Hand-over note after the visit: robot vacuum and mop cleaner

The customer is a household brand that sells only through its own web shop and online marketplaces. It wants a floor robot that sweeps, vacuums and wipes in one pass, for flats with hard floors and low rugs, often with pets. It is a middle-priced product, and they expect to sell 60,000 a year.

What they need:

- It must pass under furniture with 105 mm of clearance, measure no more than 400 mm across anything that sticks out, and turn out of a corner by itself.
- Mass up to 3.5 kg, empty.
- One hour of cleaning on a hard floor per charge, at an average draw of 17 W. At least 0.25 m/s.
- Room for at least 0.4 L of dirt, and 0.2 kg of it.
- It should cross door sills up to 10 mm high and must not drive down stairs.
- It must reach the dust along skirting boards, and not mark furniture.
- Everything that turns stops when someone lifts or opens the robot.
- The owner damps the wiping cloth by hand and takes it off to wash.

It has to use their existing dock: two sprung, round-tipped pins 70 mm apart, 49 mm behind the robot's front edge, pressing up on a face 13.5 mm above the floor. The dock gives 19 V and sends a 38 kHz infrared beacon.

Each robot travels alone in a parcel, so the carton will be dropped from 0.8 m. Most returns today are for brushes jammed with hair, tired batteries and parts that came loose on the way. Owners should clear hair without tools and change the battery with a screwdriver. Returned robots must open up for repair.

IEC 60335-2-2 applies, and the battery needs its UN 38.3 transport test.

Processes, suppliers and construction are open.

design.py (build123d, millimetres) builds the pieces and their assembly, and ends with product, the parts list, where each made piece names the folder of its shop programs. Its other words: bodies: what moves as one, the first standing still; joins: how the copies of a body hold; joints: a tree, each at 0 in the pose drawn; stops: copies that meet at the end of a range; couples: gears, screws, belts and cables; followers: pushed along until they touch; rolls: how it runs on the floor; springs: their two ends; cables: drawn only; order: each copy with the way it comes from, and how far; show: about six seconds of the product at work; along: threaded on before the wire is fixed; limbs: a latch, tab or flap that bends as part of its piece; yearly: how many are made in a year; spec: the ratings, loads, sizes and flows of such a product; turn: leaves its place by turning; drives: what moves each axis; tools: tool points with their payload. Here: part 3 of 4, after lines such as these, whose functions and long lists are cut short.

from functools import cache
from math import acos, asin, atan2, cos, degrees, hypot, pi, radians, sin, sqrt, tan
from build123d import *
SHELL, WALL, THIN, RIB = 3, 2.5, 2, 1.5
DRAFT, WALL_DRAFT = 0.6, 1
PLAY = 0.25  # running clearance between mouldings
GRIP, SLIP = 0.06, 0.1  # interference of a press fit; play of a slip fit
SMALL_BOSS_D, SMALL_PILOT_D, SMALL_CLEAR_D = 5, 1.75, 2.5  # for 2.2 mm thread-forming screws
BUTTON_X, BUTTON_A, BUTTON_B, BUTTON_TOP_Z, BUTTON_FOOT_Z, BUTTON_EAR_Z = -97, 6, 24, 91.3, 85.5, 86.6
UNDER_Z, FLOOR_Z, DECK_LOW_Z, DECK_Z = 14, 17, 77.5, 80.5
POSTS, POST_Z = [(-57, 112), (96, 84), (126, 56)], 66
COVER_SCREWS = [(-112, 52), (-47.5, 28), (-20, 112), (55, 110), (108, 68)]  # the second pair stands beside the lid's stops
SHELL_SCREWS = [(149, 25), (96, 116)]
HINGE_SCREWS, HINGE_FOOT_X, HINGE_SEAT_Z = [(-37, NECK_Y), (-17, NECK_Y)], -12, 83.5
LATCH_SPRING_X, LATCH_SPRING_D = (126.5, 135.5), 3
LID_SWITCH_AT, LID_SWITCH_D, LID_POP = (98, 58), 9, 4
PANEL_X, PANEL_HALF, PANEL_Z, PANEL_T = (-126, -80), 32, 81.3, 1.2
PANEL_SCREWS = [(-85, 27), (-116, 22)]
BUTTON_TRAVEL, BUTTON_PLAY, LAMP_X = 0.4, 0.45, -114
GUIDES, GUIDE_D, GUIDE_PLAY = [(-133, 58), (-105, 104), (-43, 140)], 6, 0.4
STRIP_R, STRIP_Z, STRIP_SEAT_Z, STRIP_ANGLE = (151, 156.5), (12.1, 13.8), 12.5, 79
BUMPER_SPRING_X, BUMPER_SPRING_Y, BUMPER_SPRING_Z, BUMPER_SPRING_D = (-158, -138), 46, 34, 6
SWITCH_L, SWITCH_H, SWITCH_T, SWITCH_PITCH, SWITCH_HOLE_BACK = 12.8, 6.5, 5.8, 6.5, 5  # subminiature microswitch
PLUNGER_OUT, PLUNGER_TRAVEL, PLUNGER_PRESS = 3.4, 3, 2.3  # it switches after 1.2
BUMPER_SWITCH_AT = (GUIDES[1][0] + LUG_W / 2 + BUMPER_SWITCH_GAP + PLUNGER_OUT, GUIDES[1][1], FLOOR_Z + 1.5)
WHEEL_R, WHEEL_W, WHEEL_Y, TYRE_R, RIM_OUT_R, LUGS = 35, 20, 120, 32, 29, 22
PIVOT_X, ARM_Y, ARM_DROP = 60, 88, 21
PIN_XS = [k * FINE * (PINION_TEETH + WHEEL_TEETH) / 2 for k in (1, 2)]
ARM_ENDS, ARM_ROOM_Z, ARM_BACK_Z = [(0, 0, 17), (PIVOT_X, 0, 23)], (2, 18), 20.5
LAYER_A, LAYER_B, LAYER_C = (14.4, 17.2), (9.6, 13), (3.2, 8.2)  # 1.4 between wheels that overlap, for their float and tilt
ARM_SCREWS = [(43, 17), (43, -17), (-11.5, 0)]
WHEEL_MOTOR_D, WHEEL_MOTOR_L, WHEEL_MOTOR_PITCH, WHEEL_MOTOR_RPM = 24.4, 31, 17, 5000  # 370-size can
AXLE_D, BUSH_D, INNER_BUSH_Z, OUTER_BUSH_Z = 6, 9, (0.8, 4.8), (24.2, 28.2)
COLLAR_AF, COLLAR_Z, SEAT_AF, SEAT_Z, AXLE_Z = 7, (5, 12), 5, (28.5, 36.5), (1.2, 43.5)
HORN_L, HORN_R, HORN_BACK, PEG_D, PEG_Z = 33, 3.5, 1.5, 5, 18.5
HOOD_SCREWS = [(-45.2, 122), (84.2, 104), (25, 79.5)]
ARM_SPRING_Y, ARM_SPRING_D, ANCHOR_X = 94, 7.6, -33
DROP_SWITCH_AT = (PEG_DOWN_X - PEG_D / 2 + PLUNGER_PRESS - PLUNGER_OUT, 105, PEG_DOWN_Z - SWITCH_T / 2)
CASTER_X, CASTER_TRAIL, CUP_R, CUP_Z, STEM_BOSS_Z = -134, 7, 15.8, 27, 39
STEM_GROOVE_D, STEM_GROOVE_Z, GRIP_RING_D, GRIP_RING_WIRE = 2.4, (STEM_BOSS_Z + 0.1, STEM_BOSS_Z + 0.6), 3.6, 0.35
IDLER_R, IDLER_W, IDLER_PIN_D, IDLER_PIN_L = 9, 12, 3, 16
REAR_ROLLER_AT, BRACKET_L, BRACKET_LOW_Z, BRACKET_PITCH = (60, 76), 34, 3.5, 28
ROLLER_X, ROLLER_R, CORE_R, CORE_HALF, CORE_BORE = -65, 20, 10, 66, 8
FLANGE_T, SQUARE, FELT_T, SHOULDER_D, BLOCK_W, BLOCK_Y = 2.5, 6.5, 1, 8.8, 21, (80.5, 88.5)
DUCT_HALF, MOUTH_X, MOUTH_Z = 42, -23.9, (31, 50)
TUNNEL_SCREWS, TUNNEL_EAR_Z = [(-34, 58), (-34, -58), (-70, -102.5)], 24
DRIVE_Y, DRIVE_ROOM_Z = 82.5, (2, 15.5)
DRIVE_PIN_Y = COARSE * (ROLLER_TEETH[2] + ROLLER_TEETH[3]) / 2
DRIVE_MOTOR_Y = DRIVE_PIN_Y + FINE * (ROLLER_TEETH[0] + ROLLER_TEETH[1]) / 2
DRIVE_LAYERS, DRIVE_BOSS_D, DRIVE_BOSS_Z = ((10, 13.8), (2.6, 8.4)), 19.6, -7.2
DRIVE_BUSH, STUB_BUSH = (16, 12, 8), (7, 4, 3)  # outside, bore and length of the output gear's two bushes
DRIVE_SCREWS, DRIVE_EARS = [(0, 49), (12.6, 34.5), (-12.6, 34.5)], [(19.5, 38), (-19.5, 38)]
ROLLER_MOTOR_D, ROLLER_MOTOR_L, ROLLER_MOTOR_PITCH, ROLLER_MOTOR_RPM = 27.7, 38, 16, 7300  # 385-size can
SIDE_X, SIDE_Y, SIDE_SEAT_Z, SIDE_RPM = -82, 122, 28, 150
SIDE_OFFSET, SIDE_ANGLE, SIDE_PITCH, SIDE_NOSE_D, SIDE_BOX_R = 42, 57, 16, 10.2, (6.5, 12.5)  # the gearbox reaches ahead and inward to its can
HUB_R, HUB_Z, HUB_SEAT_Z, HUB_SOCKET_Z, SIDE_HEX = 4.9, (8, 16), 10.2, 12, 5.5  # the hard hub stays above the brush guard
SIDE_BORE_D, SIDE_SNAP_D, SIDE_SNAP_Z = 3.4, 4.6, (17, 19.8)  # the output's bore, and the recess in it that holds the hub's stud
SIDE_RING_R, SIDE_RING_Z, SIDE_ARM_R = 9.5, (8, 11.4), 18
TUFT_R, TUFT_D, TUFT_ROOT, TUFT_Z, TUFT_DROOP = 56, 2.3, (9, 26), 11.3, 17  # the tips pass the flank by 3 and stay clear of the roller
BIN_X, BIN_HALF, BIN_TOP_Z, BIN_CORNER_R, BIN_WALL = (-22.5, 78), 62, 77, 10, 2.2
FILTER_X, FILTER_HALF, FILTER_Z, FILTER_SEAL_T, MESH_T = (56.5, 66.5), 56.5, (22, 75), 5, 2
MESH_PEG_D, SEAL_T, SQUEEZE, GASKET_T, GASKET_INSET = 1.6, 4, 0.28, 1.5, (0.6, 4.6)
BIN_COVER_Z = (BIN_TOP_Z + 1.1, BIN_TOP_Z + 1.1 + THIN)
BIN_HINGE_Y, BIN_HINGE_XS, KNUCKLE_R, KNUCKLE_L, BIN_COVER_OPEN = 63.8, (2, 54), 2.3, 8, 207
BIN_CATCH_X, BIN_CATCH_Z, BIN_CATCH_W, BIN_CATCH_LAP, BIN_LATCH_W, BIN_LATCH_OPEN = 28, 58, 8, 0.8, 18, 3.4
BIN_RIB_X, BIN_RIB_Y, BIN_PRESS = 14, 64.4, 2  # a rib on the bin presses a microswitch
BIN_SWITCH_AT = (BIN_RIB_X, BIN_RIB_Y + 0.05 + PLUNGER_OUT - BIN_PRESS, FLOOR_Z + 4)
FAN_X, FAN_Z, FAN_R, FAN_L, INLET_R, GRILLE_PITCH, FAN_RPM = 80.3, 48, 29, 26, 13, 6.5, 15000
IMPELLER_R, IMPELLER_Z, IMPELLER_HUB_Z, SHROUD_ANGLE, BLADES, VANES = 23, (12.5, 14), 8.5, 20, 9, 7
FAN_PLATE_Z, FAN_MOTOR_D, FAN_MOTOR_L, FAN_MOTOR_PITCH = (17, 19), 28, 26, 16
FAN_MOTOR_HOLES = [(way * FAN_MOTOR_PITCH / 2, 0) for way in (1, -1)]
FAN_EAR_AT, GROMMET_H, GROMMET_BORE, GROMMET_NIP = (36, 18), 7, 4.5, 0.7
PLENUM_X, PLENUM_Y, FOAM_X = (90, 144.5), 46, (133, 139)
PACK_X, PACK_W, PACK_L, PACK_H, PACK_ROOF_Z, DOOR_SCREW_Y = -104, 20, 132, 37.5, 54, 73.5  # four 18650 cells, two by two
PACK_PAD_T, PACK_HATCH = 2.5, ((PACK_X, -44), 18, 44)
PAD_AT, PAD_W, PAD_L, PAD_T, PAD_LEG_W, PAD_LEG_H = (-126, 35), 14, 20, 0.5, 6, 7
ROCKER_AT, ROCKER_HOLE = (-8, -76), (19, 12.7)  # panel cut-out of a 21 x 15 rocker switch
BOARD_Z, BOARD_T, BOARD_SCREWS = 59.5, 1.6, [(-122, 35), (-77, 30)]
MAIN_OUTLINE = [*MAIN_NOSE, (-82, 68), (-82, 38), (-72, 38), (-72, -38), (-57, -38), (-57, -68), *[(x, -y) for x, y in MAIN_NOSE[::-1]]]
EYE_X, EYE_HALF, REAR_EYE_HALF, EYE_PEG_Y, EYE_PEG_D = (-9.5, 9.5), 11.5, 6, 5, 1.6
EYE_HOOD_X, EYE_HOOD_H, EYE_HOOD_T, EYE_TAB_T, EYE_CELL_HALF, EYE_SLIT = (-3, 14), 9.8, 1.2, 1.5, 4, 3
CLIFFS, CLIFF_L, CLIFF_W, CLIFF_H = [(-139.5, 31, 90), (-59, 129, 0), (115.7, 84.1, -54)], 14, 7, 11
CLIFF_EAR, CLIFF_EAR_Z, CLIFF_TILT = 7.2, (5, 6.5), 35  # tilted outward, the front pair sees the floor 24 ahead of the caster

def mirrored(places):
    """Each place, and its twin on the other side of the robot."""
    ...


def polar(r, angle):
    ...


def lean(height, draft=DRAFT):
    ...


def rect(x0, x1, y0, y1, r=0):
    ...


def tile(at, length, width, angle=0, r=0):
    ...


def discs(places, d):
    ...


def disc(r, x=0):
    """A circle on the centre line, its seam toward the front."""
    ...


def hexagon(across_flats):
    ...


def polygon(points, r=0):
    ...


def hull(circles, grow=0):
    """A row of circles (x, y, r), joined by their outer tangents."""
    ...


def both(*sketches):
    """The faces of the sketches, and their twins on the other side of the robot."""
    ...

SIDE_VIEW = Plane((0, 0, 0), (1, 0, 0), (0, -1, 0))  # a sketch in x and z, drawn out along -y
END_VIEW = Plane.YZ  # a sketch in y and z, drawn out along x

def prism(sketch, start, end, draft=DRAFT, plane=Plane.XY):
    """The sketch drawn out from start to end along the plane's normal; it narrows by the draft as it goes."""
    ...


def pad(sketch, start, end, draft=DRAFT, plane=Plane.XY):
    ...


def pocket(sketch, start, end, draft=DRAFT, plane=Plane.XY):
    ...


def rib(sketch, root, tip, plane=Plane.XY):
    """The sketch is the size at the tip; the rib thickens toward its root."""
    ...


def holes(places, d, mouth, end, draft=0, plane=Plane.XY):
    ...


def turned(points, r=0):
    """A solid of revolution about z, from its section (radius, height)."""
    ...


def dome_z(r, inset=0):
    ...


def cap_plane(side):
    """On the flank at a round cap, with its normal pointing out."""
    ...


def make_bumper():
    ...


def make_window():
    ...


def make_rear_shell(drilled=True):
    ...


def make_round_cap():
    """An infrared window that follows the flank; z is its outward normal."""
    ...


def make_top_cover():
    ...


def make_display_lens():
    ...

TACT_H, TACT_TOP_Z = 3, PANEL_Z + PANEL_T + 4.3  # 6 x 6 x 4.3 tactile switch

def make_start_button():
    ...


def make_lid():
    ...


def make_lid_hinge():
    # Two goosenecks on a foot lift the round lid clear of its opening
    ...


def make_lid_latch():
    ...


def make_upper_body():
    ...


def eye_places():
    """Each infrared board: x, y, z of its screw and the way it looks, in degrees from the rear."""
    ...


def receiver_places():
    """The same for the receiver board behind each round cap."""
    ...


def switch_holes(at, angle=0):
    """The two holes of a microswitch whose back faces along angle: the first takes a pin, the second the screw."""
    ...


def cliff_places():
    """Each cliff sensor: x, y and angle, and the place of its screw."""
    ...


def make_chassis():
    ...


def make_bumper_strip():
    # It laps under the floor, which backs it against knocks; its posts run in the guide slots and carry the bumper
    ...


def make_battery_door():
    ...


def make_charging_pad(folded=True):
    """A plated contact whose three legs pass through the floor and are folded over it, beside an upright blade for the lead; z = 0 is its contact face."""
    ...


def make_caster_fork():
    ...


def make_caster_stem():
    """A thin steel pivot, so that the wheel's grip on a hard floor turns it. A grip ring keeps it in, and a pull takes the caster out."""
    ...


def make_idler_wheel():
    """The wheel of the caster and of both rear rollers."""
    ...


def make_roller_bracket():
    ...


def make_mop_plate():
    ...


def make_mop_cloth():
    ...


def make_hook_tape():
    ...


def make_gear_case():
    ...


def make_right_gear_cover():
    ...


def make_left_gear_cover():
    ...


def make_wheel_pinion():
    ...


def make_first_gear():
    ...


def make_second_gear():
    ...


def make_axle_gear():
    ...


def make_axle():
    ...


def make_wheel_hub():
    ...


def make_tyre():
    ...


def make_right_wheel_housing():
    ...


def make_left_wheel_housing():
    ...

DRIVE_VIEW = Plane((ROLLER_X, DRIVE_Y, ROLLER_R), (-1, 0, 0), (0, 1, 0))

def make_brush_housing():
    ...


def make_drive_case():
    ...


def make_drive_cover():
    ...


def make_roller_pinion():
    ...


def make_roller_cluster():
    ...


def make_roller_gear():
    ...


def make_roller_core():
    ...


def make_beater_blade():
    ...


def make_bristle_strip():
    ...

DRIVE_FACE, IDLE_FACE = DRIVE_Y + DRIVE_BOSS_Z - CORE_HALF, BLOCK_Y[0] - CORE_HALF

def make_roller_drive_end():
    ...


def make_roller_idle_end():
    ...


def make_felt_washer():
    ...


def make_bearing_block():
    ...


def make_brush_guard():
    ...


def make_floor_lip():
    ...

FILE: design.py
# Side brushes

def tuft_plane(k):
    """At the hub's axis, its normal along one of the three drooping arms."""
    out, down = polar(1, TUFT_DROOP)
    return Plane((0, 0, TUFT_Z), (*polar(1, 120 * k + 90), 0), (*polar(out, 120 * k), -down))


def make_side_brush_hub():
    middle = sum(SIDE_RING_Z) / 2
    with BuildPart() as p:
        pad(discs([(0, 0)], 2 * HUB_R), middle, HUB_Z[1])
        pad(discs([(0, 0)], 2 * HUB_R), middle, HUB_Z[0], 0)
        pad([tile(polar(HUB_R, a), 5, 3, a).face() for a in (60, 180, 300)], middle - 0.6, middle + 0.6, 0)  # keys for the soft arms
        holes([(0, 0)], 5.6, HUB_Z[0] - 1, HUB_SEAT_Z)
        pocket(hexagon(SIDE_HEX + 0.15), HUB_Z[1] + 1, HUB_SOCKET_Z, 0)
        # Split stud that snaps into the output's bore
        r, catch = SIDE_BORE_D / 2 - SLIP, SIDE_SNAP_Z[0] - 0.05
        add(turned([(0, HUB_SOCKET_Z - 0.5), (r, HUB_SOCKET_Z - 0.5), (r, catch), (r + 0.4, catch + 0.4), (r + 0.4, catch + 0.9), (r - 0.4, catch + 2.2), (0, catch + 2.2)]))
        pocket(tile((0, 0), 0.8, 4.4), HUB_Z[0], SIDE_SNAP_Z[1], 0)
    return p.part


def tuft_root():
    return prism(discs([(0, 0)], TUFT_D), *TUFT_ROOT, 0)[0]


def side_brush_inserts():
    """What stands in the mould of the soft arms: the hub and the roots of the three tufts."""
    return [make_side_brush_hub().solid(), *[tuft_plane(k).location * tuft_root() for k in range(3)]]


def make_side_brush_arms():
    """A soft ring with three arms, which give way to a sill or a rug's edge."""
    (z0, z1), r = SIDE_RING_Z, TUFT_D / 2 + 1.1
    inserts = side_brush_inserts()
    with BuildPart() as p:
        add(turned([(HUB_R - 1, z0), (SIDE_RING_R - 1, z0), (SIDE_RING_R, z0 + 1), (SIDE_RING_R, z1), (HUB_R - 1, z1)]))
        arm = turned([(0, 5.5), (1.2, 5.5), (r, 8), (r, SIDE_ARM_R - 0.8), (r - 0.8, SIDE_ARM_R), (0, SIDE_ARM_R)])
        add([tuft_plane(k).location * arm for k in range(3)])
        add(inserts, mode=Mode.SUBTRACT)
    return p.part


def make_bristle_tuft():
    start = TUFT_ROOT[1] - 2
    out, down = polar(start, TUFT_DROOP)
    run, fall = TUFT_R - out, TUFT_Z - down - 0.5
    lift = tan(radians(TUFT_DROOP) - atan2(fall, run))
    with BuildPart() as p:
        add(tuft_root())
        for k in range(-2, 3):
            add(Solid.make_cylinder(0.45, hypot(run, fall), Plane((0.28 * k, 0.25 * (k % 2), start), z_dir=(0.06 * k, lift, 1))))
    return p.part


# Bin and filter

def bin_plan(inset=0):
    return rect(BIN_X[0] + inset, BIN_X[1] - inset, inset - BIN_HALF, BIN_HALF - inset, BIN_CORNER_R - inset)


def bin_wall(way, inset=0):
    """The bin's leaning front (-1) or rear (1) wall at the height of its opening, its normal pointing out."""
    z = FAN_Z if way > 0 else sum(MOUTH_Z) / 2
    out, down = polar(1, WALL_DRAFT)
    return Plane((BIN_X[way > 0] - way * (inset + lean(BIN_TOP_Z - z, WALL_DRAFT)), 0, z), (0, way, 0), (way * out, 0, -down))


MOUTH_SIZE = 2 * DUCT_HALF - 2, MOUTH_Z[1] - MOUTH_Z[0] - 1


def hinge_spans():
    """For each hinge of the bin's cover, the x from and to of the bin's lug and of the cover's knuckle inside it."""
    return [((x - way * KNUCKLE_L, x), (x + way * PLAY, x + way * KNUCKLE_L)) for x, way in zip(BIN_HINGE_XS, (1, -1))]


BIN_HINGE = BIN_HINGE_Y, BIN_COVER_Z[1]
BIN_LATCH_Y = BIN_HALF + 0.55  # the latch's inner face at the catch


def make_bin():
    y, z = BIN_HINGE
    with BuildPart() as p:
        pad(bin_plan(), BIN_TOP_Z, FLOOR_Z, WALL_DRAFT)
        # Hinge lugs and switch rib on the right, the catch with its ramp on the left
        with BuildSketch() as lug_section:
            add(discs([BIN_HINGE], 2 * KNUCKLE_R))
            add(polygon([(y - KNUCKLE_R, z), (y - KNUCKLE_R, BIN_TOP_Z - 7), (y + KNUCKLE_R, BIN_TOP_Z - 0.2), (y + KNUCKLE_R, z)]))
        for span, _ in hinge_spans():
            pad(lug_section.sketch, *span, 0, END_VIEW)
            holes([BIN_HINGE], 2 - GRIP, *span, 0, END_VIEW)
        ramp = polygon([(BIN_HALF - 2, FLOOR_Z), (BIN_HALF - 1.2, FLOOR_Z), (BIN_RIB_Y, FLOOR_Z + 5), (BIN_RIB_Y + lean(BIN_TOP_Z - FLOOR_Z - 5), BIN_TOP_Z - 0.2), (BIN_HALF - 2, BIN_TOP_Z - 0.2)])
        add(prism(ramp, -10, 40, 0, END_VIEW)[0] & prism(tile((BIN_RIB_X, BIN_HALF), 1.3, 12), FLOOR_Z, BIN_TOP_Z, -DRAFT)[0])
        tip = BIN_LATCH_Y + BIN_CATCH_LAP
        catch = [(BIN_HALF - 1, BIN_CATCH_Z), (tip, BIN_CATCH_Z), (tip, BIN_CATCH_Z + 0.8), (BIN_HALF - 1, BIN_CATCH_Z + 6)]
        pad(polygon([(-u, v) for u, v in catch]), BIN_CATCH_X - BIN_CATCH_W / 2, BIN_CATCH_X + BIN_CATCH_W / 2, 0, END_VIEW)
        pocket(bin_plan(BIN_WALL), BIN_TOP_Z, FLOOR_Z + BIN_WALL, WALL_DRAFT)
        # Rails for mesh and filter
        rails = [rect(x, x + 1.1, FILTER_HALF - 4, BIN_HALF + 2) for x in (FILTER_X[0] - MESH_T - 1.8, FILTER_X[1] + 0.7)]
        add([r & prism(bin_plan(1), BIN_TOP_Z, FLOOR_Z, WALL_DRAFT)[0] for r in prism(both(*rails), BIN_TOP_Z - 4, FLOOR_Z + 1, -DRAFT)])
        pocket(tile((0, sum(MOUTH_Z) / 2), *MOUTH_SIZE, r=2), BIN_X[0] - 1, BIN_X[0] + 5, 0, END_VIEW)
        holes([(0, FAN_Z)], 2 * INLET_R + 2, BIN_X[1] + 1, BIN_X[1] - 5, 0, END_VIEW)
    return p.part


def bin_latch_section():
    """A strap down the bin's left wall; its end flares, for a fingertip and to ride over the catch."""
    (low, top), knee, end = BIN_COVER_Z, BIN_CATCH_Z - 2.5, BIN_CATCH_Z - 7
    inner, outer = BIN_LATCH_Y - lean(low - BIN_CATCH_Z), BIN_LATCH_Y + 1.45
    half = [(BIN_HALF - 1, top), (BIN_HALF - 1, low), (inner, low), (BIN_LATCH_Y + 0.03, knee), (outer - 0.5, end), (outer + 0.9, end), (outer, knee), (outer, top)]
    return polygon([(-y, z) for y, z in half])


def bin_latch_eye():
    return rect(BIN_CATCH_X - BIN_CATCH_W / 2 - 0.5, BIN_CATCH_X + BIN_CATCH_W / 2 + 0.5, BIN_CATCH_Z - 0.05, BIN_CATCH_Z + 5.5)


def make_bin_cover():
    (low, top), (y, z) = BIN_COVER_Z, BIN_HINGE
    with BuildPart() as p:
        pad(bin_plan(), low, top, 0)
        # Stiffening lip inside the gasket; mesh and filter cross it
        pad(bin_plan(GASKET_INSET[1] + PLAY), low, low - 4)
        pocket(bin_plan(GASKET_INSET[1] + PLAY + RIB), low, low - 5, -DRAFT)
        pocket(rect(FILTER_X[0] - MESH_T - 1, FILTER_X[1] + 1, -BIN_HALF, BIN_HALF), low, low - 5, -DRAFT)
        # Two finger hollows make the handle
        grips = [(2, 0), (32, 0)]
        pad([tile(at, 23, 50, r=7).face() for at in grips], low + 1, low - 11, 2)
        pocket([tile(at, 19.4, 46.4, r=5.2).face() for at in grips], top, low - 9.2, 2)
        # Knuckles, each beside a notch for the bin's lug; the cover folds right back until the notches meet the lugs
        with BuildSketch() as knuckle:
            add(discs([BIN_HINGE], 2 * KNUCKLE_R))
            add(polygon([(y - 6, low), (y, low), (y, z + KNUCKLE_R - 0.3), (y - 1, z + KNUCKLE_R - 0.3), (y - 6, top)]))
        for lug_span, span in hinge_spans():
            pocket(rect(min(lug_span) - PLAY, max(lug_span) + PLAY, y - KNUCKLE_R - 0.3, y), low - 1, top + 1, 0)
            pad(knuckle.sketch, *span, 0, END_VIEW)
            holes([BIN_HINGE], 2 + PLAY, *span, 0, END_VIEW)
        # Latch
        add(prism(bin_latch_section(), 0, 60, 0, END_VIEW)[0] & prism(tile((BIN_CATCH_X, -BIN_HALF), BIN_LATCH_W, 20), top, FLOOR_Z)[0])
        pocket(bin_latch_eye(), BIN_HALF, BIN_HALF + 5, 0, SIDE_VIEW)
    return p.part


def make_bin_gasket():
    with BuildPart() as p:
        pad(bin_plan(GASKET_INSET[0]), 0, GASKET_T, 0)
        pocket(bin_plan(GASKET_INSET[1]), -1, GASKET_T + 1, 0)
    return p.part


MESH_HALF, MESH_Z = BIN_HALF - BIN_WALL - 1.2, (FLOOR_Z + BIN_WALL, BIN_TOP_Z - 0.8)
MESH_PEGS = [(side * (FILTER_HALF - 1.5), z) for side in (1, -1) for z in (FILTER_Z[0] + 1.5, FILTER_Z[1] - 1.5)]


def make_filter():
    with BuildPart() as p:
        pad(rect(-FILTER_HALF, FILTER_HALF, *FILTER_Z), *FILTER_X, 0, END_VIEW)
        pocket(rect(3 - FILTER_HALF, FILTER_HALF - 3, FILTER_Z[0] + 3, FILTER_Z[1] - 3), FILTER_X[0] - 1, FILTER_X[1] + 1, 0, END_VIEW)
        pitch = (2 * FILTER_HALF - 4) / 28
        fold = [(FILTER_X[0] + 0.5 + 8 * (k % 2), 2 - FILTER_HALF + k * pitch) for k in range(29)]
        pad(polygon([*fold, *[(x + 1, y) for x, y in fold[::-1]]]), FILTER_Z[0] + 1, FILTER_Z[1] - 1, 0)
        holes(MESH_PEGS, MESH_PEG_D - GRIP, FILTER_X[0], FILTER_X[0] + 4, 0, END_VIEW)
    return p.part


def make_filter_seal():
    """A foam frame round the filter, which the bin's floor, walls and cover squeeze. x runs across the robot, y up."""
    free = lambda edge, wall: edge + (wall - edge) / (1 - SQUEEZE)
    low, high = free(FILTER_Z[0], FLOOR_Z + BIN_WALL), free(FILTER_Z[1], BIN_COVER_Z[0])
    half = lambda z: free(FILTER_HALF, BIN_HALF - BIN_WALL - lean(BIN_TOP_Z - z, WALL_DRAFT))
    with BuildPart() as p:
        pad(polygon([(-half(low), low), (half(low), low), (half(high), high), (-half(high), high)]), 0, FILTER_SEAL_T, 0)
        pocket(rect(-FILTER_HALF, FILTER_HALF, *FILTER_Z), -1, FILTER_SEAL_T + 1, 0)
        # Its upper corners are notched for the cover's gasket
        notch = BIN_HALF - GASKET_INSET[1] + 0.3, BIN_HALF + 1
        pocket([rect(way * notch[0], way * notch[1], BIN_TOP_Z, high + 1).face() for way in (1, -1)], -1, FILTER_SEAL_T + 1, 0)
    return p.part


def make_mesh_screen():
    x0, x1 = FILTER_X[0] - MESH_T, FILTER_X[0]
    with BuildPart() as p:
        pad(rect(-MESH_HALF, MESH_HALF, *MESH_Z), x0, x1, 0, END_VIEW)
        pocket([tile((18 * (i - 2.5), sum(FILTER_Z) / 2 + 16 * (j - 1)), 16.5, 14.5).face() for i in range(6) for j in range(3)], x0 - 1, x1 + 1, 0, END_VIEW)
        pad(discs(MESH_PEGS, MESH_PEG_D), x1, x1 + 3.5, 0, END_VIEW)  # they hold it to the filter's frame
    return p.part


def make_check_flap():
    with BuildPart() as p:
        pad(rect(-DUCT_HALF - 2, DUCT_HALF + 2, -MOUTH_SIZE[1] / 2 - 2, MOUTH_SIZE[1] / 2 + 8, 1.5), -0.5, 0, 0)
    return p.part


def make_mouth_seal():
    with BuildPart() as p:
        pad(tile((0, 0), MOUTH_SIZE[0] + 8, MOUTH_SIZE[1] + 8, r=3), 0, 3, 0)
        pocket(tile((0, 0), *MOUTH_SIZE, r=2), -1, 4, 0)
    return p.part


def make_fan_seal():
    with BuildPart() as p:
        pad(discs([(0, 0)], 2 * INLET_R + 13), 0, SEAL_T, 0)
        holes([(0, 0)], 2 * INLET_R + 2, -1, SEAL_T + 1)
    return p.part


def make_exhaust_foam():
    with BuildPart() as p:
        pad(tile((0, 0), 2 * PLENUM_Y - 1.5, DECK_LOW_Z - FLOOR_Z, r=1), 0, FOAM_X[1] - FOAM_X[0], 0)
    return p.part


# Fan

FAN_VIEW = Plane((FAN_X, 0, FAN_Z), (0, 1, 0), (1, 0, 0))


def shroud_z(r):
    """Where the blades meet the shroud."""
    return 4.4 + (r - INLET_R - 0.5) * tan(radians(SHROUD_ANGLE))


def make_fan_housing():
    with BuildPart() as p:
        add(turned([(INLET_R + 0.8, 0), (20, 0), (FAN_R - 0.25, 5.5), (FAN_R, FAN_L), (FAN_R - THIN, FAN_L), (FAN_R - THIN - 0.25, 6.6), (19.4, THIN), (INLET_R, THIN), (INLET_R, 0.8)]))
        # Grille that keeps fingers from the impeller while the bin is out
        pad([(tile((k * GRILLE_PITCH, 0), 1.6, 2 * FAN_R) & disc(INLET_R + 2)).face() for k in (-1, 0, 1)], 0, THIN, 0)
        # Ears for the rubber grommets
        ears = [rect(side * (FAN_R - 1), side * (FAN_EAR_AT[0] + 6.5), -0.9, 0.9).face() for side in (1, -1)]
        rib(ears, FAN_L, FAN_EAR_AT[1] - 6.5)
        holes([(side * FAN_EAR_AT[0], FAN_EAR_AT[1]) for side in (1, -1)], 7, -3, 3, 0, SIDE_VIEW)
    return p.part


def make_diffuser():
    """A cup that carries the motor, joined to the outer ring by vanes."""
    ring, cup, back = FAN_R - THIN - 0.05, IMPELLER_R - 2.2, FAN_L + 1.6
    z0, z1 = FAN_PLATE_Z
    with BuildPart() as p:
        add(turned([(ring - 1.2, FAN_L - 2), (ring, FAN_L - 2), (ring, FAN_L), (FAN_R, FAN_L), (FAN_R, back), (ring - 1.25, back)]))
        add(turned([(5.1, z0), (cup, z0), (cup + 0.15, back), (cup - 1.4, back), (cup - 1.55, z1), (5.1, z1)]))
        vanes = [(Rot(0, 0, k * 360 / VANES) * tile((23, 0), 12, 1.2, 38)).face() for k in range(VANES)]
        add([v & turned([(cup - 0.7, 10), (ring - 0.7, 10), (ring - 0.4, 30), (cup - 0.7, 30)]) for v in prism(vanes, z0 + 1, back, -DRAFT)])
        holes(FAN_MOTOR_HOLES, 2.8, 10, 30)
    return p.part


def make_impeller():
    with BuildPart() as p:
        with BuildSketch() as blades:
            with PolarLocations(0, BLADES):
                SlotArc(Edge.make_three_point_arc(polar(10.5, 0), polar(16.5, 27), polar(IMPELLER_R - 1, 45)), 1.3)  # curved backward
        rib(blades.sketch, IMPELLER_Z[0] + 0.5, 4)
        add(turned([(0, 3), (IMPELLER_R + 1, 3), (IMPELLER_R + 1, shroud_z(IMPELLER_R + 1)), (INLET_R + 0.5, shroud_z(INLET_R + 0.5)), (0, shroud_z(INLET_R + 0.5))]), mode=Mode.SUBTRACT)
        add(turned([(1.5 - GRIP / 2, IMPELLER_HUB_Z), (2.9, IMPELLER_HUB_Z), (3.6, IMPELLER_Z[0]), (IMPELLER_R, IMPELLER_Z[0]), (IMPELLER_R, IMPELLER_Z[1]), (1.5 - GRIP / 2, IMPELLER_Z[1])]))
    return p.part


def make_impeller_shroud():
    eye, t = INLET_R + 0.5, 1.3
    with BuildPart() as p:
        add(turned([(eye, shroud_z(eye)), (IMPELLER_R + 0.1, shroud_z(IMPELLER_R + 0.1)), (IMPELLER_R + 0.1, shroud_z(IMPELLER_R + 0.1) - t), (eye + 1.2, shroud_z(eye + 1.2) - t), (eye + 1.2, THIN + 0.6), (eye, THIN + 0.6)]))
    return p.part


# Boards, bare

def board(outline, screws, d, thickness, pegs=()):
    with BuildPart() as p:
        pad(outline, 0, thickness, 0)
        holes(screws, d, -1, thickness + 1)
        if pegs:
            holes(pegs, EYE_PEG_D, -1, thickness + 1)
    return p.part


PANEL_OUTLINE = [(PANEL_X[0], -PANEL_HALF), (PANEL_X[1], -PANEL_HALF), (PANEL_X[1], PANEL_HALF), (PANEL_X[0], PANEL_HALF)]
BOARD_CORNER_R = 1


def make_main_board():
    return board(polygon(MAIN_OUTLINE, BOARD_CORNER_R), mirrored(BOARD_SCREWS), 3.2, BOARD_T)


def make_control_board():
    return board(polygon(PANEL_OUTLINE, BOARD_CORNER_R), mirrored(PANEL_SCREWS), 2.4, PANEL_T)


def make_infrared_board():
    return board(rect(*EYE_X, -EYE_HALF, EYE_HALF, BOARD_CORNER_R), [(0, 0)], 2.4, BOARD_T, mirrored([(0, EYE_PEG_Y)]))


def make_receiver_board():
    return board(rect(*EYE_X, -REAR_EYE_HALF, REAR_EYE_HALF, BOARD_CORNER_R), [(0, 0)], 2.4, BOARD_T)

def hood_cells():
    """The rooms under a sensor hood: one on each side, open to the front, and the middle one with the slit that gives the beacon its bearing."""
    (x0, x1), t, half = EYE_HOOD_X, EYE_HOOD_T, EYE_CELL_HALF
    middle = rect(3.4, x1 - t, -half, half), rect(x1 - 2 * t, x1 + 1, -EYE_SLIT / 2, EYE_SLIT / 2)
    return prism([*both(rect(x0 + t, x1 + 1, half + t, EYE_HALF - t + 0.1)), *[s.face() for s in middle]], -BOARD_T, EYE_HOOD_H - t)


def make_sensor_hood():
    """Three black cells that part emitter, z = 0 is the board's top face, x points to the window."""
    x0, x1 = EYE_HOOD_X
    with BuildPart() as p:
        pad(rect(x0, x1, -EYE_HALF, EYE_HALF), 0, EYE_HOOD_H)
        pad(rect(EYE_X[1] + SLIP, x1, -EYE_HALF, EYE_HALF), 0, -BOARD_T, 0)  # its walls reach down over the board's edge, which squares it
        add(hood_cells(), mode=Mode.SUBTRACT)
        pocket(rect(x0 - 1, 2.3, -EYE_CELL_HALF, EYE_CELL_HALF), EYE_TAB_T, EYE_HOOD_H + 1, -DRAFT)
        holes([(0, 0)], SMALL_CLEAR_D, -1, EYE_TAB_T + 1)
    return p.part



def tube(outside, inside, length):
    with BuildPart() as p:
        pad(discs([(0, 0)], outside), 0, length, 0)
        holes([(0, 0)], inside, -1, length + 1)
    return p.part


ARM_SPRING_X = ANCHOR_X + 2.4, PIVOT_X - PEG_D / 2 - 0.15
ARM_WIRE, BUMPER_WIRE, LATCH_WIRE = 0.9, 0.4, 0.3


def make_arm_spring():
    return tube(ARM_SPRING_D, ARM_SPRING_D - 2 * ARM_WIRE, ARM_SPRING_X[1] - ARM_SPRING_X[0])


def make_bumper_spring():
    return tube(BUMPER_SPRING_D, BUMPER_SPRING_D - 2 * BUMPER_WIRE, BUMPER_SPRING_X[1] - BUMPER_SPRING_X[0] - 0.08)


def make_latch_spring():
    return tube(LATCH_SPRING_D, LATCH_SPRING_D - 2 * LATCH_WIRE, LATCH_SPRING_X[1] - LATCH_SPRING_X[0])


# Bought parts

def pan_screw(d, length, head, height, point):
    with BuildPart() as p:
        add(turned([(0, -length), (d * (0.1 if point > 1 else 0.38), -length), (d / 2, point - length), (d / 2, 0), (head / 2, 0), (head / 2, 0.55 * height), (0.32 * head, height), (0, height)]))
        for angle in (0, 90):
            pocket(tile((0, 0), 0.5 * head, 0.13 * head, angle), height + 1, 0.45 * height, 0)
    return p.part


def make_screw(length=9.5):
    return pan_screw(2.9, length, 5.5, 2.4, 2.3)


def make_small_screw(length=6.5):
    return pan_screw(2.2, length, 4.2, 1.8, 1.75)


SWITCH_SCREW_L = 10


def make_switch_screw():
    return pan_screw(2, SWITCH_SCREW_L, 3.6, 1.5, 0.3)


def make_machine_screw(d=3, length=6):
    return pan_screw(d, length, *{3: (5.6, 2.4), 2.5: (5, 2.1)}[d], 0.3)


def make_pin(d=2, length=18):
    with BuildPart() as p:
        pad(discs([(0, 0)], d), 0, length, 0)
        chamfer(p.edges().filter_by(GeomType.CIRCLE), d / 10)
    return p.part


def make_lock_nut():
    with BuildPart() as p:
        pad(hexagon(7), 0, 3.2, 0)
        pad(discs([(0, 0)], 6.6), 3.2, 5, 6)
        holes([(0, 0)], 4, -1, 6)
    return p.part


def can_motor(d, length, nose, shaft, pitch, thread, terminals=True):
    """A can motor with its face at z = 0 and its shaft toward -z."""
    with BuildPart() as p:
        add(turned([(0, -1.7), (nose / 2, -1.7), (nose / 2, 0), (d / 2 - 0.6, 0), (d / 2, 0.6), (d / 2, length - 0.4), (d / 2 - 0.4, length), (0, length)]))
        if terminals:
            pad(both(tile((0, d / 2 - 3), 2.5, 0.5)), length, length + 3, 0)
        holes([(0, 0)], shaft + 0.06, -2, length + 1)
        holes(pitch, thread, -1, 4.5)
    return p.part


def make_wheel_motor():
    with BuildPart() as p:
        add(can_motor(WHEEL_MOTOR_D, WHEEL_MOTOR_L, 6.4, 2, mirrored([(0, WHEEL_MOTOR_PITCH / 2)]), 3, False))
        # Hall board with its two sensors and its socket
        pad(discs([(0, 0)], WHEEL_MOTOR_D - 2), WHEEL_MOTOR_L, WHEEL_MOTOR_L + 1.2, 0)
        pad([tile(polar(8.6, a), 1.6, 4, a).face() for a in (135, 225)], WHEEL_MOTOR_L + 1, WHEEL_MOTOR_L + 4.5, 0)
        pad(tile((9.3, 0), 3, 9), WHEEL_MOTOR_L + 1, WHEEL_MOTOR_L + 5, 0)
        holes([(0, 0)], 3, WHEEL_MOTOR_L, WHEEL_MOTOR_L + 2)
    return p.part


def rotor(d, z0, z1):
    with BuildPart() as p:
        pad(discs([(0, 0)], d), z0, z1, 0)
    return p.part


def make_wheel_rotor():
    with BuildPart() as p:
        add(rotor(2, LAYER_A[0] - ARM_BACK_Z - 0.9, WHEEL_MOTOR_L + 5))
        pad(discs([(0, 0)], 14), WHEEL_MOTOR_L + 1.7, WHEEL_MOTOR_L + 4.5, 0)  # magnet disc of the encoder
    return p.part


ROLLER_MOTOR_HOLES = [(way * ROLLER_MOTOR_PITCH / 2, 0) for way in (1, -1)]
SIDE_MOTOR_HOLES = [(way * SIDE_PITCH / 2, -SIDE_OFFSET) for way in (1, -1)]


def make_roller_motor():
    return can_motor(ROLLER_MOTOR_D, ROLLER_MOTOR_L, 10, 2.3, ROLLER_MOTOR_HOLES, 2.5)


def make_roller_rotor():
    return rotor(2.3, -DRIVE_LAYERS[0][1] - 0.6, ROLLER_MOTOR_L + 0.5)


def make_fan_motor():
    return can_motor(FAN_MOTOR_D, FAN_MOTOR_L, 10, 3, FAN_MOTOR_HOLES, 2.5)


def make_fan_rotor():
    return rotor(3, 6.5 - FAN_PLATE_Z[1], FAN_MOTOR_L)


SIDE_BOX_H = 11


def make_side_motor():
    """A flat spur gearbox with an upright can; z = 0 is its mounting face, on the output's axis."""
    with BuildPart() as p:
        pad(hull([(0, -SIDE_OFFSET, SIDE_BOX_R[1]), (0, 0, SIDE_BOX_R[0])]), 0, SIDE_BOX_H, 0)
        pad(discs([(0, 0)], SIDE_NOSE_D), 0, HUB_Z[1] + 0.8 - SIDE_SEAT_Z, 0)  # its bearing reaches down to the brush
        pad(discs([(0, -SIDE_OFFSET)], 24.4), SIDE_BOX_H, SIDE_BOX_H + 19, 0)
        pad([tile((x, -SIDE_OFFSET), 0.5, 2.5).face() for x in (8, -8)], SIDE_BOX_H + 19, SIDE_BOX_H + 22, 0)
        holes([(0, 0)], 7.1, -SIDE_SEAT_Z, SIDE_BOX_H - 2)
        holes(SIDE_MOTOR_HOLES, 3, -1, 6)
    return p.part


SIDE_TIP_Z = HUB_SOCKET_Z - SIDE_SEAT_Z


def make_side_output():
    with BuildPart() as p:
        pad(discs([(0, 0)], 7), SIDE_BOX_H - 2.1, HUB_Z[1] + 0.3 - SIDE_SEAT_Z, 0)
        pad(hexagon(SIDE_HEX), SIDE_TIP_Z, 0, 0)
        holes([(0, 0)], SIDE_BORE_D, SIDE_TIP_Z - 1, SIDE_SNAP_Z[1] - SIDE_SEAT_Z)
        holes([(0, 0)], SIDE_SNAP_D, SIDE_SNAP_Z[0] - SIDE_SEAT_Z, SIDE_SNAP_Z[1] - SIDE_SEAT_Z)
    return p.part


def make_microswitch():
    """It lies flat on z = 0; its plunger leaves the face x = 0 toward -x."""
    with BuildPart() as p:
        pad(rect(0, SWITCH_H, -SWITCH_L / 2, SWITCH_L / 2), 0, SWITCH_T, 0)
        pad([tile((SWITCH_H + 1.5, y), 3.2, 0.5).face() for y in (-5, 0, 5)], SWITCH_T / 2 - 0.6, SWITCH_T / 2 + 0.6, 0)
        holes(mirrored([(SWITCH_HOLE_BACK, SWITCH_PITCH / 2)]), 2 + SLIP, -1, SWITCH_T + 1)
        pocket(tile((0, SWITCH_T / 2), 2.1, 3), -1, 2 + PLUNGER_TRAVEL, 0, END_VIEW)
    return p.part


def make_switch_plunger():
    with BuildPart() as p:
        pad(tile((0, SWITCH_T / 2), 2, 2.9), -PLUNGER_OUT, 2, 0, END_VIEW)
    return p.part


def make_lid_switch():
    """A plunger switch whose two wings snap under its panel; z = 0 is the underside of its flange."""
    r, catch = LID_SWITCH_D / 2, DECK_LOW_Z - 2.6 - DECK_Z
    with BuildPart() as p:
        pad(discs([(0, 0)], LID_SWITCH_D - PLAY), -14, 0, 0)
        pocket(both(rect(-r, r, 2.9, r)), -15, 0, 0)
        pad(discs([(0, 0)], 12), 0, 1.2, 0)
        pad([polygon([(way * y, z) for y, z in ((2.4, -14), (3.2, -14), (r + 0.5, catch), (r - 0.3, catch))]).face() for way in (1, -1)], -1.2, 1.2, 0, END_VIEW)
        holes([(0, 0)], 4.1, 2, -9)
    return p.part


LID_SWITCH_REACH = dome_z(hypot(*LID_SWITCH_AT), WALL) - DECK_Z - 0.05


def make_lid_plunger():
    with BuildPart() as p:
        pad(discs([(0, 0)], 4), -8, LID_SWITCH_REACH, 0)
        fillet(p.edges().sort_by(Axis.Z)[-1], 1.6)
    return p.part


def make_tact_switch():
    with BuildPart() as p:
        pad(tile((0, 0), 6, 6), 0, TACT_H, 0)
        holes([(0, 0)], 3.6, TACT_H + 1, 1.2)
    return p.part


def make_tact_actuator():
    return rotor(3.5, 1.2 + BUTTON_TRAVEL, TACT_TOP_Z - PANEL_Z - PANEL_T)


def make_rocker_switch():
    with BuildPart() as p:
        pad(tile((0, 0), *ROCKER_HOLE), -11, 0, 0)
        pad(tile((0, 0), 21, 15), 0, 2, 0)
        pad(polygon([(-8.3, 2), (8.3, 2), (8.3, 3.1), (-8.3, 5.1)]), -5, 5, 0, SIDE_VIEW)
        pad([tile((x, 0), 0.8, 4.8).face() for x in (3.5, -3.5)], -11, -17.1, 0)
    return p.part


def make_cliff_sensor():
    with BuildPart() as p:
        pad(tile((0, 0), CLIFF_L, CLIFF_W), 0, CLIFF_H, 0)
        pad(discs([(2.6, 0), (-2.6, 0)], 3), 2, -1.5, 0, Plane.XY.rotated((CLIFF_TILT, 0, 0)))
        pad(rect(-2.5, 2.5, -CLIFF_EAR - 2.5, 0, 1), *CLIFF_EAR_Z, 0)
        holes([(0, -CLIFF_EAR)], SMALL_CLEAR_D, 0, CLIFF_H)
    return p.part


PACK_PLUG_AT = 3.8, -56


def make_battery():
    with BuildPart() as p:
        pad(rect(-PACK_W / 2, PACK_W / 2, 0, PACK_H, 6), -PACK_L / 2, PACK_L / 2, 0, SIDE_VIEW)
        pad(tile(PACK_PLUG_AT, 9.6, 7), PACK_H - 3, PACK_H + 5, 0)  # its socket, with the plug of the lead in it
    return p.part


def make_battery_pad():
    with BuildPart() as p:
        pad(tile((0, 0), PACK_W - 6, 76, r=1), 0, PACK_PAD_T, 0)
    return p.part


def make_grip_ring():
    with BuildPart() as p:
        with BuildSketch(Plane.XZ):
            with Locations(((GRIP_RING_D - GRIP_RING_WIRE) / 2, 0)):
                Circle(GRIP_RING_WIRE / 2)
        revolve(axis=Axis.Z, revolution_arc=300)
    return p.part


def make_grommet():
    with BuildPart() as p:
        half = [(GROMMET_BORE / 2, GROMMET_H / 2), (5.5, GROMMET_H / 2), (5.5, 1.05), (3.5, 1.05)]
        add(turned([*half, *[(r, -z) for r, z in half[::-1]]]))
    return p.part


# Places

SIDES = {"right": 1, "left": -1}
ARMS = [Plane((PIVOT_X, side * ARM_Y, WHEEL_R), (-1, 0, 0), (0, side, 0)).location for side in SIDES.values()]
AXLES = [arm * Pos(PIVOT_X, 0) for arm in ARMS]
DRIVE, FAN = DRIVE_VIEW.location, FAN_VIEW.location
ROLLER = Plane((ROLLER_X, 0, ROLLER_R), (-1, 0, 0), (0, 1, 0)).location * Rot(0, 0, 45)
SIDE_MOTORS = [Location((SIDE_X, side * SIDE_Y, SIDE_SEAT_Z), 90 - side * (180 - SIDE_ANGLE)) for side in SIDES.values()]
SIDE_BRUSHES = [Location((SIDE_X, side * SIDE_Y, 0), degrees(atan2(-side * SIDE_Y, -SIDE_X))) for side in SIDES.values()]  # one arm points inward
SWITCHES = [*[Pos(*at) for at in mirrored([BUMPER_SWITCH_AT])], *[Location(at, 180) for at in mirrored([DROP_SWITCH_AT])], Location(BIN_SWITCH_AT, 90)]
PLUNGERS = [*SWITCHES[:-1], SWITCHES[-1] * Pos(BIN_PRESS, 0)]
SWITCH_SCREWS = [*[(*at, seat[2]) for seat, angle in ((BUMPER_SWITCH_AT, 0), (DROP_SWITCH_AT, 180)) for at in mirrored(switch_holes(seat, angle)[1:])], (*switch_holes(BIN_SWITCH_AT, 90)[1], BIN_SWITCH_AT[2])]
IDLERS = [(CASTER_X + CASTER_TRAIL, 0, IDLER_R), *mirrored([(*REAR_ROLLER_AT, IDLER_R)])]
FLIP, ALONG_X, ALONG_Y = Rot(180, 0, 0), Rot(0, 90, 0), Rot(-90, 0, 0)


def from_above(places, z):
    return [Pos(at[0], at[1], z) for at in places]


def from_below(places, z):
    return [Pos(at[0], at[1], z) * FLIP for at in places]


if __name__ == "__main__":
    screw, short_screw, switch_screw = make_screw(), make_screw(8), make_switch_screw()
    small_screw, mid_small_screw, long_small_screw = make_small_screw(), make_small_screw(8), make_small_screw(9.5)
    m3x6, m25x5 = make_machine_screw(), make_machine_screw(2.5, 5)
    washer, small_washer, lock_nut = tube(9, 4.3, 0.8), tube(7, 3.2, 0.5), make_lock_nut()
    gear_pin, short_pin, idler_pin, idler_wheel = make_pin(), make_pin(2, 16), make_pin(IDLER_PIN_D, IDLER_PIN_L), make_idler_wheel()
    bush = tube(BUSH_D, AXLE_D, INNER_BUSH_Z[1] - INNER_BUSH_Z[0])
    gear_case, wheel_motor, wheel_rotor, wheel_pinion = make_gear_case(), make_wheel_motor(), make_wheel_rotor(), make_wheel_pinion()
    first_gear, second_gear, axle_gear, axle = make_first_gear(), make_second_gear(), make_axle_gear(), make_axle()
    wheel_hub, tyre, arm_spring, bumper_spring = make_wheel_hub(), make_tyre(), make_arm_spring(), make_bumper_spring()
    microswitch, plunger, round_cap, charging_pad = make_microswitch(), make_switch_plunger(), make_round_cap(), make_charging_pad()
    side_motor, side_output, side_hub, side_arms, tuft = make_side_motor(), make_side_output(), make_side_brush_hub(), make_side_brush_arms(), make_bristle_tuft()
    blade, bristles, felt, bracket = make_beater_blade(), make_bristle_strip(), make_felt_washer(), make_roller_bracket()
    infrared_board, sensor_hood, receiver_board = make_infrared_board(), make_sensor_hood(), make_receiver_board()
    cliff_sensor, grommet, hook_tape = make_cliff_sensor(), make_grommet(), make_hook_tape()
    fan_ears = mirrored([(FAN_X + FAN_EAR_AT[1], FAN_EAR_AT[0])])
    bracket_screws = [(x + way * BRACKET_PITCH / 2, y) for x, y, _ in IDLERS[1:] for way in (1, -1)]
    assembly = Compound(children=[
        Location() * make_chassis(),  # Chassis-1
        Location() * make_upper_body(),  # Upper body-1
        Location() * make_top_cover(),  # Top cover-1
        Location() * make_display_lens(),  # Display lens-1
        Location() * make_start_button(),  # Start button-1
        Location() * make_lid(),  # Lid-1
        Location() * make_lid_hinge(),  # Lid hinge-1
        Location() * make_lid_latch(),  # Lid latch-1
        Location() * make_rear_shell(),  # Rear shell-1
        *[cap_plane(side).location * round_cap for side in SIDES.values()],  # Round cap
        Location() * make_bumper(),  # Bumper-1
        Location() * make_window(),  # Window-1
        Location() * make_bumper_strip(),  # Bumper strip-1
        *[Pos(BUMPER_SPRING_X[0], side * BUMPER_SPRING_Y, BUMPER_SPRING_Z) * ALONG_X * bumper_spring for side in SIDES.values()],  # Bumper spring
        Pos(LATCH_SPRING_X[0], 0, DECK_Z + LATCH_SPRING_D / 2 + 0.05) * ALONG_X * make_latch_spring(),  # Latch spring-1
        *[at * microswitch for at in SWITCHES],  # Microswitch
        *[at * plunger for at in PLUNGERS],  # Switch plunger
        *[Pos(x, y, z + SWITCH_T) * switch_screw for x, y, z in SWITCH_SCREWS],  # Switch screw
        Pos(*LID_SWITCH_AT, DECK_Z) * make_lid_switch(),  # Lid switch-1
        Pos(*LID_SWITCH_AT, DECK_Z) * make_lid_plunger(),  # Lid plunger-1
        Location() * make_right_wheel_housing(),  # Right wheel housing-1
        Location() * make_left_wheel_housing(),  # Left wheel housing-1
        *[arm * gear_case for arm in ARMS],  # Gear case
        ARMS[0] * make_right_gear_cover(),  # Right gear cover-1
        ARMS[1] * make_left_gear_cover(),  # Left gear cover-1
        *[arm * Pos(0, 0, ARM_BACK_Z) * wheel_motor for arm in ARMS],  # Wheel motor
        *[arm * Pos(0, 0, ARM_BACK_Z) * wheel_rotor for arm in ARMS],  # Wheel rotor
        *[arm * wheel_pinion for arm in ARMS],  # Wheel pinion
        *[arm * Pos(PIN_XS[0], 0) * first_gear for arm in ARMS],  # First gear
        *[arm * Pos(PIN_XS[1], 0) * second_gear for arm in ARMS],  # Second gear
        *[at * axle_gear for at in AXLES],  # Axle gear
        *[at * axle for at in AXLES],  # Axle
        *[at * Pos(0, 0, INNER_BUSH_Z[0]) * bush for at in AXLES],  # Inner bush
        *[at * Pos(0, 0, OUTER_BUSH_Z[0]) * bush for at in AXLES],  # Outer bush
        *[at * wheel_hub for at in AXLES],  # Wheel hub
        *[at * tyre for at in AXLES],  # Tyre
        *[at * Pos(0, 0, SEAT_Z[1]) * washer for at in AXLES],  # Wheel washer
        *[at * Pos(0, 0, SEAT_Z[1] + 0.8) * lock_nut for at in AXLES],  # Wheel nut
        *[arm * Pos(x, 0, ARM_BACK_Z - 1.2 - 18) * gear_pin for arm in ARMS for x in PIN_XS],  # Gear pin
        *[arm * at * m3x6 for arm in ARMS for at in from_below(mirrored([(0, WHEEL_MOTOR_PITCH / 2)]), ARM_ROOM_Z[1])],  # Wheel motor screw
        *[arm * at * small_screw for arm in ARMS for at in from_below(ARM_SCREWS, 0)],  # Gear cover screw
        *[Pos(ARM_SPRING_X[0], side * ARM_SPRING_Y, WHEEL_R + HORN_L) * ALONG_X * arm_spring for side in SIDES.values()],  # Arm spring
        *[at * small_screw for at in from_above(mirrored([(ANCHOR_X, ARM_SPRING_Y)]), WHEEL_R + HORN_L + 2.5)],  # Anchor screw
        *[at * small_washer for at in from_above(mirrored([(ANCHOR_X, ARM_SPRING_Y)]), WHEEL_R + HORN_L + 2)],  # Anchor washer
        *[at * screw for at in from_above(mirrored(HOOD_SCREWS), WHEEL_R + WALL)],  # Housing screw
        Pos(CASTER_X, 0) * make_caster_fork(),  # Caster fork-1
        Pos(CASTER_X, 0) * make_caster_stem(),  # Caster stem-1
        Pos(CASTER_X, 0, sum(STEM_GROOVE_Z) / 2) * make_grip_ring(),  # Grip ring-1
        *[Pos(*at) * ALONG_Y * idler_wheel for at in IDLERS],  # Idler wheel
        *[Pos(*at) * ALONG_Y * Pos(0, 0, -IDLER_PIN_L / 2) * idler_pin for at in IDLERS],  # Idler pin
        *[at * bracket for at in from_above(IDLERS[1:], 0)],  # Roller bracket
        *[at * small_screw for at in from_below(bracket_screws, UNDER_Z - THIN)],  # Bracket screw
        Location() * make_brush_housing(),  # Brush housing-1
        *[at * screw for at in from_above(TUNNEL_SCREWS, TUNNEL_EAR_Z + THIN)],  # Tunnel screw
        DRIVE * make_drive_case(),  # Drive case-1
        DRIVE * make_drive_cover(),  # Drive cover-1
        DRIVE * Pos(0, DRIVE_MOTOR_Y) * FLIP * make_roller_motor(),  # Roller motor-1
        DRIVE * Pos(0, DRIVE_MOTOR_Y) * FLIP * make_roller_rotor(),  # Roller rotor-1
        DRIVE * Pos(0, DRIVE_MOTOR_Y) * make_roller_pinion(),  # Roller pinion-1
        DRIVE * Pos(0, DRIVE_PIN_Y) * make_roller_cluster(),  # Roller cluster-1
        DRIVE * Rot(0, 0, 45) * make_roller_gear(),  # Roller gear-1
        DRIVE * Pos(0, DRIVE_PIN_Y, 0.2) * short_pin,  # Cluster pin-1
        DRIVE * Pos(0, 0, DRIVE_ROOM_Z[0] - DRIVE_BUSH[2]) * tube(*DRIVE_BUSH),  # Drive bush-1
        DRIVE * Pos(0, 0, DRIVE_ROOM_Z[1]) * tube(*STUB_BUSH),  # Stub bush-1
        *[DRIVE * Pos(0, DRIVE_MOTOR_Y) * at * m25x5 for at in from_above(ROLLER_MOTOR_HOLES, DRIVE_ROOM_Z[0])],  # Roller motor screw
        *[DRIVE * at * small_screw for at in from_above(DRIVE_SCREWS, DRIVE_ROOM_Z[1] + THIN)],  # Drive cover screw
        *[DRIVE * at * small_screw for at in from_above(DRIVE_EARS, DRIVE_ROOM_Z[0])],  # Drive screw
        ROLLER * make_roller_core(),  # Roller core-1
        *[ROLLER * Rot(0, 0, angle) * bristles for angle in (0, 180)],  # Bristle strip
        *[ROLLER * Rot(0, 0, angle) * blade for angle in (90, 270)],  # Beater blade
        ROLLER * Pos(0, 0, CORE_HALF) * make_roller_drive_end(),  # Roller drive end-1
        ROLLER * FLIP * Pos(0, 0, CORE_HALF) * make_roller_idle_end(),  # Roller idle end-1
        *[at * Pos(0, 0, CORE_HALF + face - FELT_T) * felt for at, face in ((ROLLER * FLIP, IDLE_FACE), (ROLLER, DRIVE_FACE))],  # Felt washer
        Pos(ROLLER_X, -BLOCK_Y[0], ROLLER_R) * Rot(90, 0, 0) * make_bearing_block(),  # Bearing block-1
        Location() * make_brush_guard(),  # Brush guard-1
        Location() * make_floor_lip(),  # Floor lip-1
        *[at * side_motor for at in SIDE_MOTORS],  # Side motor
        *[at * Pos(0, 0, SIDE_SEAT_Z) * side_output for at in SIDE_BRUSHES],  # Side output
        *[motor * at * m3x6 for motor in SIDE_MOTORS for at in from_below(SIDE_MOTOR_HOLES, -THIN)],  # Side motor screw
        *[at * side_hub for at in SIDE_BRUSHES],  # Side brush hub
        *[at * side_arms for at in SIDE_BRUSHES],  # Side brush arms
        *[at * tuft_plane(k).location * tuft for at in SIDE_BRUSHES for k in range(3)],  # Bristle tuft
        Location() * make_bin(),  # Bin-1
        Location() * make_bin_cover(),  # Bin cover-1
        Pos(0, 0, BIN_COVER_Z[0] - GASKET_T) * make_bin_gasket(),  # Bin gasket-1
        *[Pos(x - KNUCKLE_L, *BIN_HINGE) * ALONG_X * short_pin for x in BIN_HINGE_XS],  # Bin hinge pin
        Location() * make_filter(),  # Filter-1
        END_VIEW.offset((sum(FILTER_X) - FILTER_SEAL_T) / 2).location * make_filter_seal(),  # Filter seal-1
        Location() * make_mesh_screen(),  # Mesh screen-1
        bin_wall(-1, BIN_WALL).location * make_check_flap(),  # Check flap-1
        bin_wall(-1).location * make_mouth_seal(),  # Mouth seal-1
        bin_wall(1).location * make_fan_seal(),  # Fan seal-1
        FAN * make_fan_housing(),  # Fan housing-1
        FAN * make_diffuser(),  # Diffuser-1
        FAN * make_impeller(),  # Impeller-1
        FAN * make_impeller_shroud(),  # Impeller shroud-1
        FAN * Pos(0, 0, FAN_PLATE_Z[1]) * make_fan_motor(),  # Fan motor-1
        FAN * Pos(0, 0, FAN_PLATE_Z[1]) * make_fan_rotor(),  # Fan rotor-1
        *[FAN * at * m25x5 for at in from_below(FAN_MOTOR_HOLES, FAN_PLATE_Z[0])],  # Fan motor screw
        *[at * grommet for at in from_above(fan_ears, FAN_Z)],  # Grommet
        *[at * small_washer for at in from_above(fan_ears, FAN_Z + GROMMET_H / 2 - GROMMET_NIP)],  # Fan washer
        *[at * small_screw for at in from_above(fan_ears, FAN_Z + GROMMET_H / 2 - GROMMET_NIP + 0.5)],  # Fan screw
        Plane((FOAM_X[0], 0, (FLOOR_Z + DECK_LOW_Z) / 2), (0, 1, 0), (1, 0, 0)).location * make_exhaust_foam(),  # Exhaust foam-1
        Location() * make_mop_plate(),  # Mop plate-1
        *[Pos(x, 0) * hook_tape for x in (60, 105)],  # Hook tape
        Location() * make_mop_cloth(),  # Mop cloth-1
        Pos(PACK_X, 0, UNDER_Z + 0.8) * make_battery(),  # Battery-1
        Pos(PACK_X, 21, PACK_ROOF_Z - PACK_PAD_T) * make_battery_pad(),  # Battery pad-1
        Location() * make_battery_door(),  # Battery door-1
        *[at * small_screw for at in from_below(mirrored([(PACK_X, DOOR_SCREW_Y)]), UNDER_Z - THIN)],  # Door screw
        *[Location((PAD_AT[0], side * PAD_AT[1], UNDER_Z - PAD_T), 90 - 90 * side) * charging_pad for side in SIDES.values()],  # Charging pad
        Pos(*ROCKER_AT, UNDER_Z) * FLIP * make_rocker_switch(),  # Rocker switch-1
        Pos(0, 0, BOARD_Z) * make_main_board(),  # Main board-1
        *[at * short_screw for at in from_above(mirrored(BOARD_SCREWS), BOARD_Z + BOARD_T)],  # Board screw
        Pos(0, 0, PANEL_Z) * make_control_board(),  # Control board-1
        Pos(BUTTON_X, 0, PANEL_Z + PANEL_T) * make_tact_switch(),  # Tact switch-1
        Pos(BUTTON_X, 0, PANEL_Z + PANEL_T) * make_tact_actuator(),  # Tact actuator-1
        *[at * small_screw for at in from_above(mirrored(PANEL_SCREWS), PANEL_Z + PANEL_T)],  # Panel screw
        *[Location(at[:3], at[3]) * infrared_board for at in eye_places()],  # Infrared board
        *[Location((x, y, z + BOARD_T), angle) * sensor_hood for x, y, z, angle in eye_places()],  # Sensor hood
        *[Pos(x, y, z + BOARD_T + EYE_TAB_T) * mid_small_screw for x, y, z, _ in eye_places()],  # Sensor screw
        *[Location(at[:3], at[3]) * receiver_board for at in receiver_places()],  # Receiver board
        *[Pos(x, y, z + BOARD_T) * small_screw for x, y, z, _ in receiver_places()],  # Receiver screw
        *[Location((x, y, FLOOR_Z), angle) * cliff_sensor for x, y, angle, _ in cliff_places()],  # Cliff sensor
        *[Pos(*at[3], FLOOR_Z + CLIFF_EAR_Z[1]) * small_screw for at in cliff_places()],  # Cliff screw
        *[at * mid_small_screw for at in from_below(mirrored(COVER_SCREWS), DECK_LOW_Z)],  # Cover screw
        *[at * small_screw for at in from_below(mirrored(HINGE_SCREWS), HINGE_SEAT_Z)],  # Hinge screw
        *[at * screw for at in from_below(mirrored(POSTS), POST_Z - THIN)],  # Body screw
        *[at * mid_small_screw for at in from_below(mirrored(SHELL_SCREWS), UNDER_Z)],  # Shell screw
        *[at * long_small_screw for at in from_below(mirrored(GUIDES), STRIP_SEAT_Z)],  # Strip screw
    ])


# Product

UP, DOWN, AHEAD, BEHIND, LEFTWARD, RIGHTWARD = [0, 0, 1], [0, 0, -1], [-1, 0, 0], [1, 0, 0], [0, -1, 0], [0, 1, 0]
MATT, GLOSS, BLACK, WHITE, SMOKED = "#3a3a3c plastic", "#47444b gloss plastic", "black plastic", "white plastic", "#59595c gloss plastic"


def copies(name, last, first=1):
    return [f"{name}-{k}" for k in range(first, last + 1)]


def share(name, n, each):
    """The copies of a piece that belong to module n."""
    return copies(name, n * each, (n - 1) * each + 1)


def made(material, finish, *names, **more):
    return {name: {"folder": name.lower().replace(" ", "_"), "material": material, "finish": finish, **more} for name in names}


def bought(what, *names, **more):
    return {name: {"bought": what, **more} for name in names}


def unit(what, fixed, moving, finish="zinc steel", threads=(), moving_threads=()):
    """A bought unit in two parts: (name, grams) of the fixed and of the moving one."""
    material = "steel" if "steel" in finish else "PA6"
    return {fixed[0]: {"bought": what, "grams": fixed[1], "material": material, "finish": finish, "threads": list(threads)},
            moving[0]: {"bought": what, "grams": moving[1], "material": material, "finish": finish, "threads": list(moving_threads)}}


def tapped(places, d, z0, z1):
    return [{"male": False, "d": d, "pitch": {3: 0.5, 2.5: 0.45}[d], "from": [x, y, z0], "to": [x, y, z1]} for x, y in places]


def put(what, way, travel, **more):
    return {"put": [what] if isinstance(what, str) else what, "from": way, "travel": travel, **more}


def group(name, first, *steps):
    return {"group": name, "steps": [{"put": [first] if isinstance(first, str) else first}, *steps]}


def joint(name, kind, on, at, axis, **more):
    return {"name": name, "type": kind, "on": on, "moves": name, "at": list(at), "axis": axis, **more}


def core(d, colour, corners, start="frame"):
    """A wire along straight runs, bent round each corner at a little over three diameters."""
    points = [Vector(c) for c in corners]
    ways = [(b - a).normalized() for a, b in zip(points, points[1:])]
    through = [(points[0], ways[0])]
    for corner, before, after in zip(points[1:], ways, ways[1:]):
        back = 3.2 * d * tan(radians(before.get_angle(after)) / 2)
        through += [(corner - before * back, before), (corner + after * back, after)]
    through.append((points[-1], ways[-1]))
    kept = [through[0], *[b for a, b in zip(through, through[1:]) if (b[0] - a[0]).length > 0.8]]
    return {"d": d, "finish": f"{colour} PVC", "through": [["frame" if k else start, [round(v, 2) for v in at], [round(v, 3) for v in way]] for k, (at, way) in enumerate(kept)]}
